Hand-over after the visit to the structured-cabling distributor.

They fit out telecom rooms and want a 24-port 1U modular patch panel, sold empty. Installers add their own keystone jacks. Volume is 50,000 panels a year.

**Rack.** EIA-310, 19 inch: panel 482.6 x 43.65 mm, units pitched at 44.45 mm, holes at 465.1 x 31.75 mm centres. Screws are #10-32, #12-24 or M6. Whatever goes between the posts must pass a 450 mm opening. Doors and cable managers leave 15 mm in front of the posts' front face and 15 mm behind it.

**Jacks.** They go in from behind. The face is 14.5 x 16 mm and the body 16 wide x 19 high. A jack grips two edges 1.6 mm thick, 8.2 mm behind the panel's face, across an opening 19.5 mm high. Its catches need room 11 mm wide, and the sprung one 1.8 mm above the opening.

**Service.** A damaged port must be replaceable from the front aisle, jacks and cables attached, with the units above and below occupied. No more than six lines may be disturbed. A small flat screwdriver is the most a technician will carry, and releasing should take under 15 N.

**Handling.** Cords get yanked: any jack must take 50 N of push or pull, and the middle of the panel may move 2 mm at most under it. Installers hold the panel one-handed while driving screws, so 300 g empty is the limit.

**Labels.** At least 12 x 8 mm per port, changeable from the front and protected from rubbing.

**Environment.** Dry, heated rooms. Plastics must be UL 94 V-0. Any metal must be bonded to the rack through the mounting screws.

Our maker is a mid-size cabling-hardware firm with moulding, machining, sheet-metal work and assembly. Outside suppliers cover castings, extrusions, springs, plating, painting, printing and converted film.

## Design

**What the rack and the cords demand**

Three things shape the panel: 24 jack bodies side by side in a 450 mm opening, a 50 N yank at mid-span, and a port that comes out forwards when only 0.8 mm (44.45 - 43.65) separates it from the next panel.

**1. Six groups of four ports**

- One plate with 24 fixed ports disturbs every line when one port breaks.
- 24 single modules get 446/24 = 18.6 mm each. A 16 mm jack leaves 2.6 mm for two side walls and a strip of frame, which is too little.
- Groups of six fit, but disturb the full six lines allowed.

I take six faceplates of four. Ports are pitched at 16.5 mm, so jack bodies stand 0.5 mm apart and span 65.5 mm. Each group passes through a 69 x 34 mm window. At a 74 mm pitch, bridges of 5 mm remain between windows.

**2. A steel channel carries the groups**

- A flat 1.5 mm steel sheet, even without windows, has I = 43.65 x 1.5³/12 = 12 mm⁴. Under 50 N over 465 mm it would bend about 40 mm.
- A moulded ABS channel with 3 mm walls and flanges reaching the full 15 mm behind the posts still gives about 8 mm, again without windows.
- A 1.5 mm steel channel, 11.2 mm deep, keeps I = 500 mm⁴ through a window. It gives 50 x 465³/(48 x 205,000 x 500) = 1.0 mm. Stress at the flange edge is 5,800 x 6.5/500 = 75 MPa, well below the yield of DC01.

Sheet of 2 mm would add about 60 g and use up the mass allowance. The body is 446.3 mm wide, 1.85 mm a side inside the opening. Each ear has two 10.16 x 7.1 mm ovals, which take all three screws, and an open slot between them.

**3. The jack sets the faceplate's depth**

The gripped edges start 8.2 mm behind the face and are 1.6 mm thick, so the shell is 9.8 mm deep and its rear rim lands on the steel. Ports are 14.8 x 16.4 mm. Behind them a floor and a roof form the 19.5 mm opening. The floor has a window for each jack's fixed rib, and the roof has a blind recess for its latch. A 1.5 mm chamfer behind each port's upper edge lets the jack's nose swing in.

A plug's push lands on two bars. The lower one is 1.6 x 3.8 mm across an 11.7 mm window. With half of 50 N spread along it, stress is (25 x 11.7/8)/(3.8 x 1.6²/6) = 23 MPa, against about 40 MPa yield for ABS. I estimate 28 MPa at its corners. The upper one, 2.7 mm high across an 11 mm recess, gets (25 x 11/8)/(2.7 x 1.6²/6) = 30 MPa before its corners are counted.

**4. Hooks above, one latch below**

- Screws add loose pieces in a live rack.
- Latches on both edges would put one release in the 0.8 mm gap above.

Five fixed hooks therefore rise 1.1 mm behind the window's upper edge, and one latch holds the lower edge. The lower edge swings out by 11.5° and the faceplate comes forward.

**5. A latch that moves at the front**

A straight finger rooted in the front wall hardly moves there, so there is nothing to press. A separate spring would add 300,000 pieces a year. I mould a flat bow, 1.9 mm thick, hung from the floor on two posts. Its legs run back through the window to a crossbar, and a tongue returns from there with two barbs and a 10 mm tab.

- **Catch.** The barbs reach 0.8 mm below the bare sill.
- **Release.** Pressing the tab up by about 2 mm clears them. The floor stops it at 2.7 mm.
- **Pull.** The barbs meet the steel 3.5 mm below the crossbar's middle and 8.4 mm in front of it, on faces leaning 15°. Since 3.5 exceeds 8.4 x tan 15° = 2.3, a pull turns them deeper even without friction.
- **Feet.** Two feet stand 0.2 mm above the sill and keep the hooks engaged.

The tab hangs 0.3 mm below the frame, leaving 0.5 mm to the next panel. A 0.5 mm chamfer leads a screwdriver under it.

**6. Labels in front of the latch**

The space below the ports, in front of the bow, takes a 64 x 9.4 mm pocket. A stuck label would rub. A cover sliding in sideways would meet the next faceplate 0.4 mm away. A 0.5 mm clear strip is bowed instead, and its ends spring under two lips. A nail notch lifts it out.

**Making at 50,000 panels a year**

- **Frame:** DC01 steel, progressive die, then black powder coat.
  - The inside bend radius is 0.8 mm, over half the thickness.
  - Reliefs 3.5 mm long run past the 2.3 mm bend zone.
  - Windows are pierced after bending, as only 2.5 mm of flat lies between them and the bends.
  - The backs of the ears are masked, so that the rack screws clamp bare steel against the posts. On the fronts a 17 mm disc round each rack hole is masked too, so that the screw heads bear on bare steel.
  - About 0.08 mm of coat a side leaves 0.12 mm of play round a faceplate and 0.29 mm behind the steel.
- **Faceplate:** V-0 ABS, injection moulded, 300,000 a year.
  - Outer walls are 2 mm, with 1.5° draft outside and 0.5° on ribs.
  - A slide from above forms the hooks. One from below forms the latch, windows and recesses, so the bottom wall is open there.
  - The core forms the label lips through slits at the pocket's ends.
- **Label cover:** clear PVC sheet, cut on a steel-rule die, 300,000 a year.
- **Bought:** rack screws and paper strips, packed loose.

**Assembly**

1. Gauge the coated frame.
2. Hook each faceplate under its window's upper edge, lower edge tilted out, and swing it home until the latch clicks.
3. Bow a cover into each pocket, notch at the left.
4. Tug each faceplate, then pack.

**Check against the brief**

- **24 keystone ports:** port, opening and gripped edges are met by dimensions. The latch recess is 11 mm wide, but the roof's draft leaves it about 1.75 mm high against 1.8, so it must be cut 0.05 mm deeper. Rounds of 0.6 mm trim its upper edges and of 0.8 mm its upright corners; try with sample jacks, and shrink the rounds if a latch touches.
- **Rack sizes, holes and screws:** met. The panel is 482.6 x 43.65 mm with holes at 465.1 x 31.75 mm, the body is 446.3 mm against 450, and the height with tabs 43.95 mm against 44.45.
- **15 mm in front and behind:** met by the empty panel, with 11.3 and 11.1 mm. Jacks and cables reach further back, so the distributor must say whether his cable managers leave room for them.
- **Lines disturbed:** met, four.
- **Replacement from the front, jacks and cables attached, neighbours in place:** to be tested. The top edge rises about 0.5 mm into the 0.8 mm gap as the faceplate tilts, and the cables need slack.
- **Release under 15 N with a small screwdriver:** to be tested. I estimate 4 to 7 N and 0.9% strain in the bow.
- **50 N on a jack:** to be tested. The lower bar calculates safe. The upper one has 30 MPa against 40, so the peak at its corners must be worked out; hooks and latch need pull tests.
- **2 mm movement:** met by calculation for the frame, which gives 1.0 mm. A pull also takes up about 0.3 mm of play and flexes the latch, so the movement at the port is to be tested.
- **300 g:** met, 240 g.
- **Labels:** met. A 59 x 9 mm strip gives 14.7 x 9 mm per port, against 12 x 8 mm.
- **V-0:** to be tested. The faceplate's V-0 grade must hold its rating where walls thin to about 1 mm, as at the label lips and above the latch recesses, and to 0.5 mm at each port's chamfered upper edge. If no grade is rated that thin, the chamfer must shrink. The cover sheet needs a certificate at 0.5 mm.
- **Bonding:** to be tested. The bare backs of the ears bond only to posts that are bare there too, and heads on paint would not bond at all, so the fronts are bare round the holes. An M6 head, 12 mm across, can shift (10.16 - 6)/2 = 2.08 mm either way in its oval and so needs 12 + 2 x 2.08 = 16.2 mm of the 17 mm disc. Both contacts, at the heads and at the posts, must be measured before release.
- **50,000 a year:** the processes suit it; cost is not worked out.

**Weak spots**

- With a panel below, a finger cannot reach the tab and the screwdriver is needed.
- The bow stands 1.4 mm behind the flanges, open to knocks before mounting. This isn't solved yet: the flanges must grow past the bow, or a guard must cover it until the panel is up.
- The panel is not made to be leaned on.
- Bare steel shows round the screw heads, and only the dry rooms keep it from rusting.
- The lower slide carries four slender wedges, 25 mm long, which need care in the mould.

design.py (build123d, millimetres) builds the pieces and their assembly, and ends with product, the parts list, where each made piece names the folder of its shop programs. Its other words: bodies: what moves as one, the first standing still; joins: how the copies of a body hold; joints: a tree, each at 0 in the pose drawn; after: joints that move first; holds_by: the pair that keeps a setting, or hand, or load; flexible: thin and springy; order: each copy with the way it comes from, and how far; show: about six seconds of the product at work; stands: false if it is held, hung or bolted down; mounted: what a wall, door or bench holds; comes_out: pulls right out; limbs: a latch, tab or flap that bends as part of its piece; carries: the load of its use; yearly: how many are made in a year; spec: the ratings, loads, sizes and flows of such a product; turn: leaves its place by turning; tools: tool points with their payload.

FILE: design.py
"""24-port 1U modular patch panel: a steel frame, six snap-in keystone faceplates, six label covers."""
from math import radians, tan

from build123d import *


# In frame and faceplate, y = 0 is the frame's front face and z = 0 is its lower edge.

# Frame: EIA-310 rack panel, 19 inch, 1U
PANEL_W, PANEL_H = 482.6, 43.65
RACK_HOLES_X, RACK_HOLES_Z = 465.1, 31.75
OVAL_L, OVAL_H = 10.16, 7.1  # for #10-32, #12-24 or M6 rack screws
EAR_SLOT_L, EAR_CHAMFER, EAR_R = 14.8, 3.5, 1.2
BODY_W, FLANGE_D = 446.3, 11.2
RELIEF_W, RELIEF_L = 3, 3.5
SHEET, BEND_R = 1.5, 0.8
STEP_W, STEP_D = 4.3, 5.3  # step at each end of a flange
WINDOW_W, WINDOW_H, WINDOW_R = 69, 34, 1
PLAY, GRIP_PLAY = 0.2, 0.45  # of a faceplate in its window and behind the steel, for the coat and the barbs' swing

# Faceplate shell
PLATES, PLATE_PITCH = 6, 74
PLATE_W, PLATE_H, PLATE_D = 73.6, 42.5, 9.8
CORNER_R, EDGE_R = 3, 2.5
WALL, RIB = 2, 1.3
DRAFT, RIB_DRAFT = 1.5, 0.5
ROOT_R = 0.25  # at the roots of hooks and barbs

# Keystone seats: jack face 14.5 x 16, rear opening 19.5, catches 8.2 behind the face, body 16 wide
PORTS, PORT_PITCH = 4, 16.5
PORT_W, PORT_H, PORT_Z = 14.8, 16.4, 15.9
SEAT_H, FLOOR_T, ROOF_T = 19.4, 2.4, 2.8
NOSE_LEAD, MOUTH_LEAD = 1.5, 0.4  # chamfers behind a port's upper edge and at a seat's mouth
CATCH_W, CATCH_L, CATCH_H, CATCH_R, TIP_R = 11, 2.7, 1.8, 0.8, 0.6  # blind recess in the roof for a jack's latch
CORE_W, CORE_L, CORE_R = 11.7, 5.2, 1.2  # window in the floor for a jack's fixed rib
BAR, BAR_H = 1.6, 3.8  # bars behind a jack's catches, and the lower one's height
GUIDES, GUIDE_PITCH = 3, 6.4  # ribs beside the outer ports
PEG_L, PEG_LEAD = 2.2, 0.6

# Label pocket and cover
POCKET_W, POCKET_H, POCKET_Z, POCKET_D = 64, 9.4, 8.8, 1.7
SLIT_W = 2.1
POCKET_FLOOR, LIP_W, LIP_T = 1.1, 0.8, 1
COVER_T, COVER_R, COVER_PLAY = 0.5, 0.5, 0.2
NOTCH_W, NOTCH_L = 3, 2.4

# Hooks and latch
HOOK_L, HOOK_RISE, HOOK_LEAN, HOOK_NOSE = 4.4, 1.1, 20, 0.8
BOW_Z, BOW_T, BOW_L = 7.5, 1.9, 12.6
BOW_TIP_W, BOW_BAR, BOW_SWEEP, BOW_R = 17.5, 4.5, 10, 4
LEG_W, HOLLOW_W, HOLLOW_Z = 4.4, 1.8, 14.1
BARB_X, BARB_H, BARB_T, BARB_LAND, BARB_LEAN, BARB_RAMP = 3.5, 0.8, 2, 0.6, 15, 30
TAB_W, TAB_Y = 10, -6
TAB_T, TAB_LEAD = 1.2, 0.5  # its plates, and the chamfer that leads a blade under it
TAB_DROP = 0.3  # below the frame, within the 0.8 between two panels in a rack

# Taking a faceplate out: the tab is pressed, the lower edge tilts out, and it pulls forward
PRESS, TILT, PIVOT_Y, PULL = 9, 11.5, -4, 40
CORD_FORCE = 50  # N of push or pull on one jack

# Worked out
MID = PANEL_H / 2
OUTER_R = BEND_R + SHEET
SILL, LINTEL = MID - WINDOW_H / 2, MID + WINDOW_H / 2
FACE_Y = -PLATE_D
INNER_Y = FACE_Y + WALL
POCKET_BACK_Y = FACE_Y + POCKET_D + POCKET_FLOOR
PORT_MID, PORT_TOP = PORT_Z + PORT_H / 2, PORT_Z + PORT_H
BAR_Z, ROOF_Z = PORT_Z - BAR_H, PORT_Z + SEAT_H
BOW_TOP = BOW_Z + BOW_T
GRIP_Y = SHEET + GRIP_PLAY
ROOT_Y = BOW_L - BOW_BAR
PLATE_X = [(i - (PLATES - 1) / 2) * PLATE_PITCH for i in range(PLATES)]
PORT_X = [(i - (PORTS - 1) / 2) * PORT_PITCH for i in range(PORTS)]
DIVIDER_T = PORT_PITCH - PORT_W
DIVIDER_X = [x + PORT_PITCH / 2 for x in PORT_X[:-1]]
PORTS_END = PORT_X[-1] + PORT_W / 2
END_HOOK_X = PORTS_END + RIB / 2
LOW, HIGH = (Align.CENTER, Align.MIN), (Align.CENTER, Align.MAX)
FACE = Plane((0, FACE_Y, 0), x_dir=(-1, 0, 0), z_dir=(0, 1, 0))  # the faceplate's front, looking in


def slope(degrees):
    return tan(radians(degrees))


BOW_FACE = Plane((0, 0, BOW_TOP), x_dir=(1, 0, 0), z_dir=(0, slope(RIB_DRAFT), 1))  # the drafted top of bow and tab


def ear_outline():
    """Both ears, about the panel's middle, parted from the flanges by bend reliefs."""
    end = PANEL_W / 2
    with BuildSketch() as ears:
        Rectangle(PANEL_W, PANEL_H)
        Rectangle(BODY_W, PANEL_H, mode=Mode.SUBTRACT)
        with GridLocations(BODY_W + RELIEF_W, PANEL_H, 2, 2):
            RectangleRounded(RELIEF_W, 2 * RELIEF_L, EAR_R, mode=Mode.SUBTRACT)
        fillet([v for v in ears.vertices() if abs(v.Y) > MID - EAR_R], EAR_R)
        with GridLocations(PANEL_W, 0, 2, 1):
            SlotOverall(2 * EAR_SLOT_L, OVAL_H, mode=Mode.SUBTRACT)
        chamfer(ears.vertices().sort_by_distance((end, -OVAL_H / 2))[0], EAR_CHAMFER)
    return ears.sketch


def make_frame():
    with BuildPart() as frame:
        # Channel
        with BuildSketch(Plane.YZ) as outside:
            Rectangle(FLANGE_D, PANEL_H, align=Align.MIN)
            fillet(outside.vertices().group_by(Axis.X)[0], OUTER_R)
        extrude(amount=BODY_W / 2, both=True)
        with BuildSketch(Plane.YZ) as inside, Locations((SHEET, SHEET)):
            Rectangle(FLANGE_D, PANEL_H - 2 * SHEET, align=Align.MIN)
            fillet(inside.vertices().group_by(Axis.X)[0], BEND_R)
        extrude(amount=BODY_W / 2, both=True, mode=Mode.SUBTRACT)
        # Stepped flange ends
        with BuildSketch() as plan:
            Rectangle(BODY_W, STEP_D, align=LOW)
            Rectangle(BODY_W - 2 * STEP_W, FLANGE_D, align=LOW)
            fillet([v for v in plan.vertices() if v.Y > SHEET], EAR_R)
        extrude(amount=PANEL_H, mode=Mode.INTERSECT)
        # Ears
        with BuildSketch(Plane.XZ), Locations((0, MID)):
            add(ear_outline())
        extrude(amount=-SHEET)
        # Rack holes and windows
        with BuildSketch(Plane.XZ), Locations((0, MID)):
            with GridLocations(RACK_HOLES_X, RACK_HOLES_Z, 2, 2):
                SlotOverall(OVAL_L, OVAL_H)
            with GridLocations(PLATE_PITCH, 0, PLATES, 1):
                RectangleRounded(WINDOW_W, WINDOW_H, WINDOW_R)
        extrude(amount=-SHEET, mode=Mode.SUBTRACT)
    return frame.part


def plate_block(inset):
    """The faceplate's outside, or its hollow one wall further in."""
    with BuildPart() as block:
        with BuildSketch(Plane.XZ), Locations((0, PANEL_H - PLATE_H / 2)):
            RectangleRounded(PLATE_W - 2 * inset, PLATE_H - 2 * inset, CORNER_R - inset)
        extrude(amount=PLATE_D - inset, taper=DRAFT)
        fillet(block.faces().sort_by(Axis.Y)[0].edges(), EDGE_R - inset)
    return block.part


def hook_room():
    """The room over the hooks, into which the window's upper edge goes."""
    top = LINTEL + HOOK_RISE
    with BuildPart() as room:
        with BuildSketch(Plane.YZ) as notch:
            Polygon((0, LINTEL - PLAY), (GRIP_Y - PLAY * slope(HOOK_LEAN), LINTEL - PLAY),
                    (GRIP_Y + HOOK_RISE * slope(HOOK_LEAN), top), (HOOK_L - HOOK_NOSE, top),
                    (HOOK_L, top - HOOK_NOSE), (HOOK_L, PANEL_H), (0, PANEL_H), align=None)
            fillet(notch.vertices().group_by(Axis.Y)[0], ROOT_R)
        extrude(amount=WINDOW_W / 2, both=True)
    return room.part


def latch_room():
    """The room of the latch: from the opening in the bottom wall up to the lower bars, and behind them to the bow's top."""
    with BuildPart() as room:
        with BuildSketch(Plane.YZ):
            Polygon((POCKET_BACK_Y, BAR_Z), (POCKET_BACK_Y - BAR_Z * slope(DRAFT), -TAB_DROP), (BOW_L, -TAB_DROP),
                    (BOW_L, BOW_TOP - BOW_L * slope(RIB_DRAFT)), (0, BOW_TOP), (0, BAR_Z - POCKET_BACK_Y * slope(RIB_DRAFT)),
                    align=None)
        extrude(amount=PORT_X[-1] + CORE_W / 2, both=True)
    return room.part


def catch_room():
    """A wedge through each seat's floor into its roof, tapered on three sides; the jack's catches bear on the fourth."""
    flare = (ROOF_Z - BAR_Z) * slope(RIB_DRAFT)
    with BuildPart() as core:
        with BuildSketch(Plane.XY.offset(BAR_Z)), Locations((0, -BAR)):
            RectangleRounded(CORE_W, CORE_L, CORE_R, align=HIGH)
        with BuildSketch(Plane.XY.offset(ROOF_Z + CATCH_H)), Locations((0, -BAR)):
            RectangleRounded(CATCH_W, CATCH_L, CATCH_R, align=HIGH)
        loft()
        fillet(core.faces().sort_by(Axis.Z)[-1].edges(), TIP_R)
    with BuildPart() as room:
        with Locations([(x, 0) for x in PORT_X]):
            add(core.part)
        # The inner two pass behind the release tab
        with BuildSketch(Plane.XY.offset(ROOF_Z)), Locations((0, TAB_Y + TAB_T + flare)):
            Rectangle(TAB_W + 2 * flare, CORE_L, align=HIGH)
        extrude(amount=BAR_Z - ROOF_Z, taper=RIB_DRAFT, mode=Mode.SUBTRACT)
    return room.part


def post_room():
    """Hollows in the posts between the floor's windows, which keep their walls even."""
    with BuildPart() as room:
        with BuildSketch(Plane.XZ), Locations([(x, BOW_TOP) for x in DIVIDER_X]):
            Rectangle(HOLLOW_W, HOLLOW_Z - BOW_TOP, align=LOW)
        extrude(amount=-POCKET_BACK_Y, taper=RIB_DRAFT)
    return room.part


def port_room():
    """The ports, each chamfered behind its upper edge, where a jack's nose swings in."""
    with BuildPart() as room:
        with BuildSketch(FACE.offset(WALL)), Locations([(x, PORT_Z) for x in PORT_X]):
            Rectangle(PORT_W, PORT_H + NOSE_LEAD, align=LOW)
        extrude(amount=-WALL, taper=RIB_DRAFT)
        with BuildSketch(Plane.YZ):
            Polygon((FACE_Y, PORT_TOP), (INNER_Y - NOSE_LEAD, PORT_TOP), (INNER_Y, PORT_TOP + NOSE_LEAD),
                    (FACE_Y, PORT_TOP + NOSE_LEAD), align=None)
        extrude(amount=PORTS_END, both=True, mode=Mode.SUBTRACT)
    return room.part


def slit_room():
    """A slit at each end of the pocket; it runs on behind a lip that holds the cover."""
    width = SLIT_W + LIP_W + COVER_PLAY
    with BuildPart() as room:
        with BuildSketch(FACE.offset(LIP_T)), Locations((0, POCKET_Z)):
            with GridLocations(POCKET_W - 2 * SLIT_W + width, 0, 2, 1):
                Rectangle(width, POCKET_H)
        extrude(amount=WALL - LIP_T)
    return room.part


def ribs():
    """All that stands on the back of the front wall."""
    width, depth, top = PLATE_W - WALL, PLATE_D - WALL, PANEL_H - WALL / 2
    with BuildPart() as web:
        # Floor of the keystone seats, deepened for the lower bars; their roof; guide ribs beside the outer ones
        with BuildSketch():
            with Locations((0, PORT_Z)):
                Rectangle(width, FLOOR_T, align=HIGH)
            with Locations((0, PORT_Z - FLOOR_T)):
                Trapezoid(POCKET_W, BAR_H, 45, align=LOW, rotation=180)
            with Locations((0, ROOF_Z)):
                Rectangle(width, ROOF_T, align=LOW)
            with Locations((0, PORT_MID)), GridLocations(PORTS_END + width / 2, GUIDE_PITCH, 2, GUIDES):
                Rectangle(width / 2 - PORTS_END, RIB)
        extrude(amount=depth, taper=RIB_DRAFT)
        # Dividers
        with BuildSketch(), Locations([(x, PORT_Z - FLOOR_T / 2) for x in DIVIDER_X]):
            Rectangle(DIVIDER_T, SEAT_H + FLOOR_T, align=LOW)
        extrude(amount=depth, taper=RIB_DRAFT)
        # Five ribs over the roof end in hooks, between and beside the jacks
        with BuildSketch(), Locations((0, ROOF_Z)):
            with Locations([(x, 0) for x in DIVIDER_X]):
                Rectangle(DIVIDER_T, top - ROOF_Z, align=LOW)
            with GridLocations(2 * END_HOOK_X, 0, 2, 1):
                Rectangle(RIB, top - ROOF_Z, align=LOW)
        extrude(amount=depth + HOOK_L, taper=RIB_DRAFT)
        # Pegs on the guide ribs, outside a jack's body, lead the faceplate into its window and locate it sideways
        with BuildSketch(), Locations((0, PORT_MID)), GridLocations(WINDOW_W - 2 * PLAY - RIB, GUIDE_PITCH, 2, GUIDES):
            Rectangle(RIB, RIB)
        extrude(amount=depth + PEG_L, taper=RIB_DRAFT)
        tips = web.edges(Select.LAST).filter_by(Axis.Y).group_by(Axis.Z)[-1].group_by(Axis.X)
        chamfer(tips[0] + tips[-1], PEG_LEAD)
        # Lead-ins for a jack's sides
        with BuildSketch(Plane.XY.offset(depth)), Locations([(x, PORT_Z) for x in PORT_X]):
            Rectangle(PORT_W + 2 * MOUTH_LEAD, SEAT_H - MOUTH_LEAD, align=LOW)
        extrude(amount=-MOUTH_LEAD, taper=45, mode=Mode.SUBTRACT)
    return FACE.offset(WALL) * web.part


def release_tab():
    """An I section: its front plate is lifted, and the frame backs its rear plate against a knock."""
    with BuildPart() as tab:
        with BuildSketch(Plane.XY.offset(BOW_TOP + PLAY)):
            with Locations((0, TAB_Y), (0, -BAR)):
                Rectangle(TAB_W, TAB_T, align=LOW)
            with Locations((0, TAB_Y)):
                Rectangle(WALL, -TAB_Y - WALL / 2, align=LOW)
        extrude(amount=-BOW_TOP - PLAY - TAB_DROP, taper=RIB_DRAFT)
        chamfer(tab.edges().group_by(Axis.Z)[0].sort_by(Axis.Y)[0], TAB_LEAD)
    return tab.part


def latch():
    """A flat bow spring on two posts, and the tongue that returns from it with two barbs and the release tab."""
    inner_x, outer_x = PORT_PITCH - LEG_W / 2, PORT_PITCH + LEG_W / 2
    heel_z, tip_z = SILL + PLAY, SILL - BARB_H
    heel_y, tip_y = GRIP_Y - PLAY * slope(BARB_LEAN), GRIP_Y + BARB_H * slope(BARB_LEAN)
    ramp_y = tip_y + BARB_LAND + 2 * BARB_H / slope(BARB_RAMP)
    with BuildPart() as spring:
        # Half of bow and tongue
        with BuildSketch(Plane.XY.offset(BOW_Z)) as plan:
            Polygon((0, -BAR), (TAB_W / 2, -BAR), (TAB_W / 2, ROOT_Y), (inner_x, ROOT_Y), (inner_x, INNER_Y),
                    (outer_x, INNER_Y), (outer_x, BOW_L - (outer_x - BOW_TIP_W / 2) * slope(BOW_SWEEP)),
                    (BOW_TIP_W / 2, BOW_L), (0, BOW_L), align=None)
            fillet([v for v in plan.vertices() if v.X > 0 and v.Y > 0], BOW_R)
        extrude(amount=2 * BOW_T)
        # Barb, with a heel that bears on the sill under a pull
        with BuildSketch(Plane.YZ.offset(BARB_X)) as barb:
            Polygon((-BAR / 2, BOW_Z), (-BAR / 2, heel_z), (heel_y, heel_z), (tip_y, tip_z), (tip_y + BARB_LAND, tip_z),
                    (ramp_y, SILL + BARB_H), (ramp_y + BARB_LAND, BOW_Z), align=None)
            fillet(barb.vertices().sort_by_distance((heel_y, heel_z))[0], ROOT_R)
        extrude(amount=BARB_T / 2, both=True)
        # Foot, which stands on the sill and keeps the hooks engaged
        with BuildSketch(Plane.YZ.offset(PORT_PITCH)):
            Polygon((-BAR, BOW_Z), (-BAR, heel_z), (SHEET, heel_z), (SHEET + BOW_Z - heel_z, BOW_Z), align=None)
        extrude(amount=RIB / 2, both=True)
        mirror(about=Plane.YZ)
        add(release_tab())
        split(bisect_by=BOW_FACE, keep=Keep.BOTTOM)
        # Posts, which hang the bow's legs from the floor
        with BuildSketch(Plane.XY.offset(BOW_Z)), GridLocations(2 * PORT_PITCH, 0, 2, 1):
            Rectangle(LEG_W, -INNER_Y, align=HIGH)
        extrude(amount=PORT_Z - FLOOR_T - BOW_Z)
    return spring.part


def make_faceplate():
    low = PANEL_H - PLATE_H + WALL / 2
    with BuildPart() as plate:
        # Shell, thickened behind the label pocket
        add(plate_block(0))
        add(plate_block(WALL), mode=Mode.SUBTRACT)
        with BuildSketch(FACE.offset(WALL)), Locations((0, low)):
            Rectangle(POCKET_W - 2 * SLIT_W, PORT_Z - FLOOR_T / 2 - low, align=LOW)
        extrude(amount=POCKET_BACK_Y - INNER_Y)
        # Keystone seats, hooks and latch
        add(ribs())
        add([hook_room(), latch_room()], mode=Mode.SUBTRACT)
        add(latch())
        add([catch_room(), post_room(), port_room()], mode=Mode.SUBTRACT)
        # Label pocket
        with BuildSketch(FACE.offset(POCKET_D)), Locations((0, POCKET_Z)):
            Rectangle(POCKET_W, POCKET_H)
        extrude(amount=-POCKET_D, taper=-DRAFT, mode=Mode.SUBTRACT)
        add(slit_room(), mode=Mode.SUBTRACT)
    return plate.part


def make_cover():
    length = POCKET_W + 2 * LIP_W
    with BuildPart() as cover:
        with BuildSketch() as outline:
            Rectangle(length, POCKET_H - 2 * COVER_PLAY)
            fillet(outline.vertices(), COVER_R)
            with Locations((-length / 2, 0)):  # nail notch
                SlotOverall(2 * NOTCH_L, NOTCH_W, mode=Mode.SUBTRACT)
        extrude(amount=COVER_T)
    return cover.part


if __name__ == "__main__":
    frame, faceplate, cover = make_frame(), make_faceplate(), make_cover()
    assembly = Compound(children=[
        Location((0, 0, TAB_DROP)) * frame,  # Frame-1
        *[Location((x, 0, TAB_DROP)) * faceplate for x in PLATE_X],  # Faceplate
        *[Location((x, FACE_Y + POCKET_D, TAB_DROP + POCKET_Z), (90, 0, 0)) * cover for x in PLATE_X],  # Label cover
    ])

BAYS = list(enumerate(PLATE_X, 1))
TWIST_Y = BOW_L - BOW_BAR / 2  # the middle of the bow's crossbar
PIVOT_Z = TAB_DROP + PANEL_H - OUTER_R + (OUTER_R - PIVOT_Y) * slope(TILT / 2)  # the rim slides over the frame's upper bend
product = {
    "name": "24-port 1U modular patch panel",
    "yearly": 50000,
    "pieces": {
        # Bare lands behind the ears, and round the rack holes in front, bond the frame to the rack
        "Frame": {"folder": "frame", "material": "steel DC01", "finish": "black paint"},  # a powder coat
        "Faceplate": {"folder": "faceplate", "material": "ABS V0", "finish": "#242426 plastic"},
        "Label cover": {"folder": "label_cover", "material": "PVC", "finish": "clear", "flexible": True},
    },
    "bodies": {"frame": ["Frame-1"], **{f"faceplate {n}": [f"Faceplate-{n}", f"Label cover-{n}"] for n, x in BAYS}},
    # A cover is bowed and its ends are tucked under the lips
    "joins": [[f"Label cover-{n}", f"Faceplate-{n}", "snap"] for n, x in BAYS],
    "limbs": [{"name": f"latch {n}", "of": f"Faceplate-{n}",
               "box": [[-TAB_W / 2 - BOW_R, TAB_Y - PLAY, -TAB_DROP - PLAY], [TAB_W / 2 + BOW_R, ROOT_Y, BOW_TOP + PLAY]],
               "at": [0, TWIST_Y, BOW_Z + BOW_T / 2], "axis": [-1, 0, 0], "range": [0, PRESS]} for n, x in BAYS],
    # There is no pin and no stop: the hand tilts a faceplate until its hooks are free, then draws it out
    "joints": [{"name": f"swap {n}", "type": "turn-slide", "on": "frame", "moves": f"faceplate {n}",
                "at": [x, PIVOT_Y, PIVOT_Z], "axis": [0, -1, 0], "about": [-1, 0, 0],
                "range": {"turn": [0, TILT], "slide": [0, PULL]}, "comes_out": True,
                "after": {f"latch {n}": PRESS, f"swap {n}.turn": TILT},
                "holds_by": [f"Faceplate-{n}", "Frame-1"]} for n, x in BAYS],
    "order": [{"put": ["Frame-1"]},
              *[{"put": [f"Faceplate-{n}"], "turn": {"at": [x, PIVOT_Y, PIVOT_Z], "axis": [-1, 0, 0], "angle": TILT},
                 "from": [0, -1, 0], "travel": PULL} for n, x in BAYS],
              {"put": [f"Label cover-{n}" for n, x in BAYS], "from": [0, -1, 0], "travel": PLATE_D}],
    "show": [{"move": {"latch 3": PRESS}, "seconds": 0.6}, {"move": {"swap 3.turn": TILT}, "seconds": 1},
             {"move": {"swap 3.slide": PULL, "latch 3": 0}, "seconds": 1.4},
             {"move": {"swap 3.slide": 0, "latch 3": PRESS}, "seconds": 1.4},
             {"move": {"swap 3.turn": 0}, "seconds": 1}, {"move": {"latch 3": 0}, "seconds": 0.6}],
    "carries": [{"on": ["Faceplate-3"], "newtons": CORD_FORCE, "way": [0, -1, 0]}],
    "stands": False,
    "mounted": ["Frame-1"],  # by four rack screws
    "spec": {"size": [PANEL_W, PLATE_D + BOW_L, PANEL_H + TAB_DROP], "grams": 240, "watts": 0,
             "loads": [{"on": "Faceplate-4", "newtons": CORD_FORCE, "way": [0, way, 0]} for way in (1, -1)]
             + [{"on": "Faceplate-4", "newtons": CORD_FORCE / 2, "way": [0, 1, 0], "at": [PLATE_X[3] + PORT_X[2], -BAR, TAB_DROP + z]}
                for z in (PORT_Z - CATCH_H / 2, ROOF_Z + CATCH_H / 2)],  # a plug's push, through one jack's two catches
             "mates": [["Frame-1", "rack 19 1U"], ["Faceplate-1", "keystone hole"]],
             # A finger lifts the tab from below; with another panel in the next U, it takes a 3 mm flat screwdriver.
             # Alike for all six. The tilt comes before the pull
             "swap": {"pull": [0, -1, 0], "grip": "Faceplate-3", "release": "latch 3", "tools": True}},
}
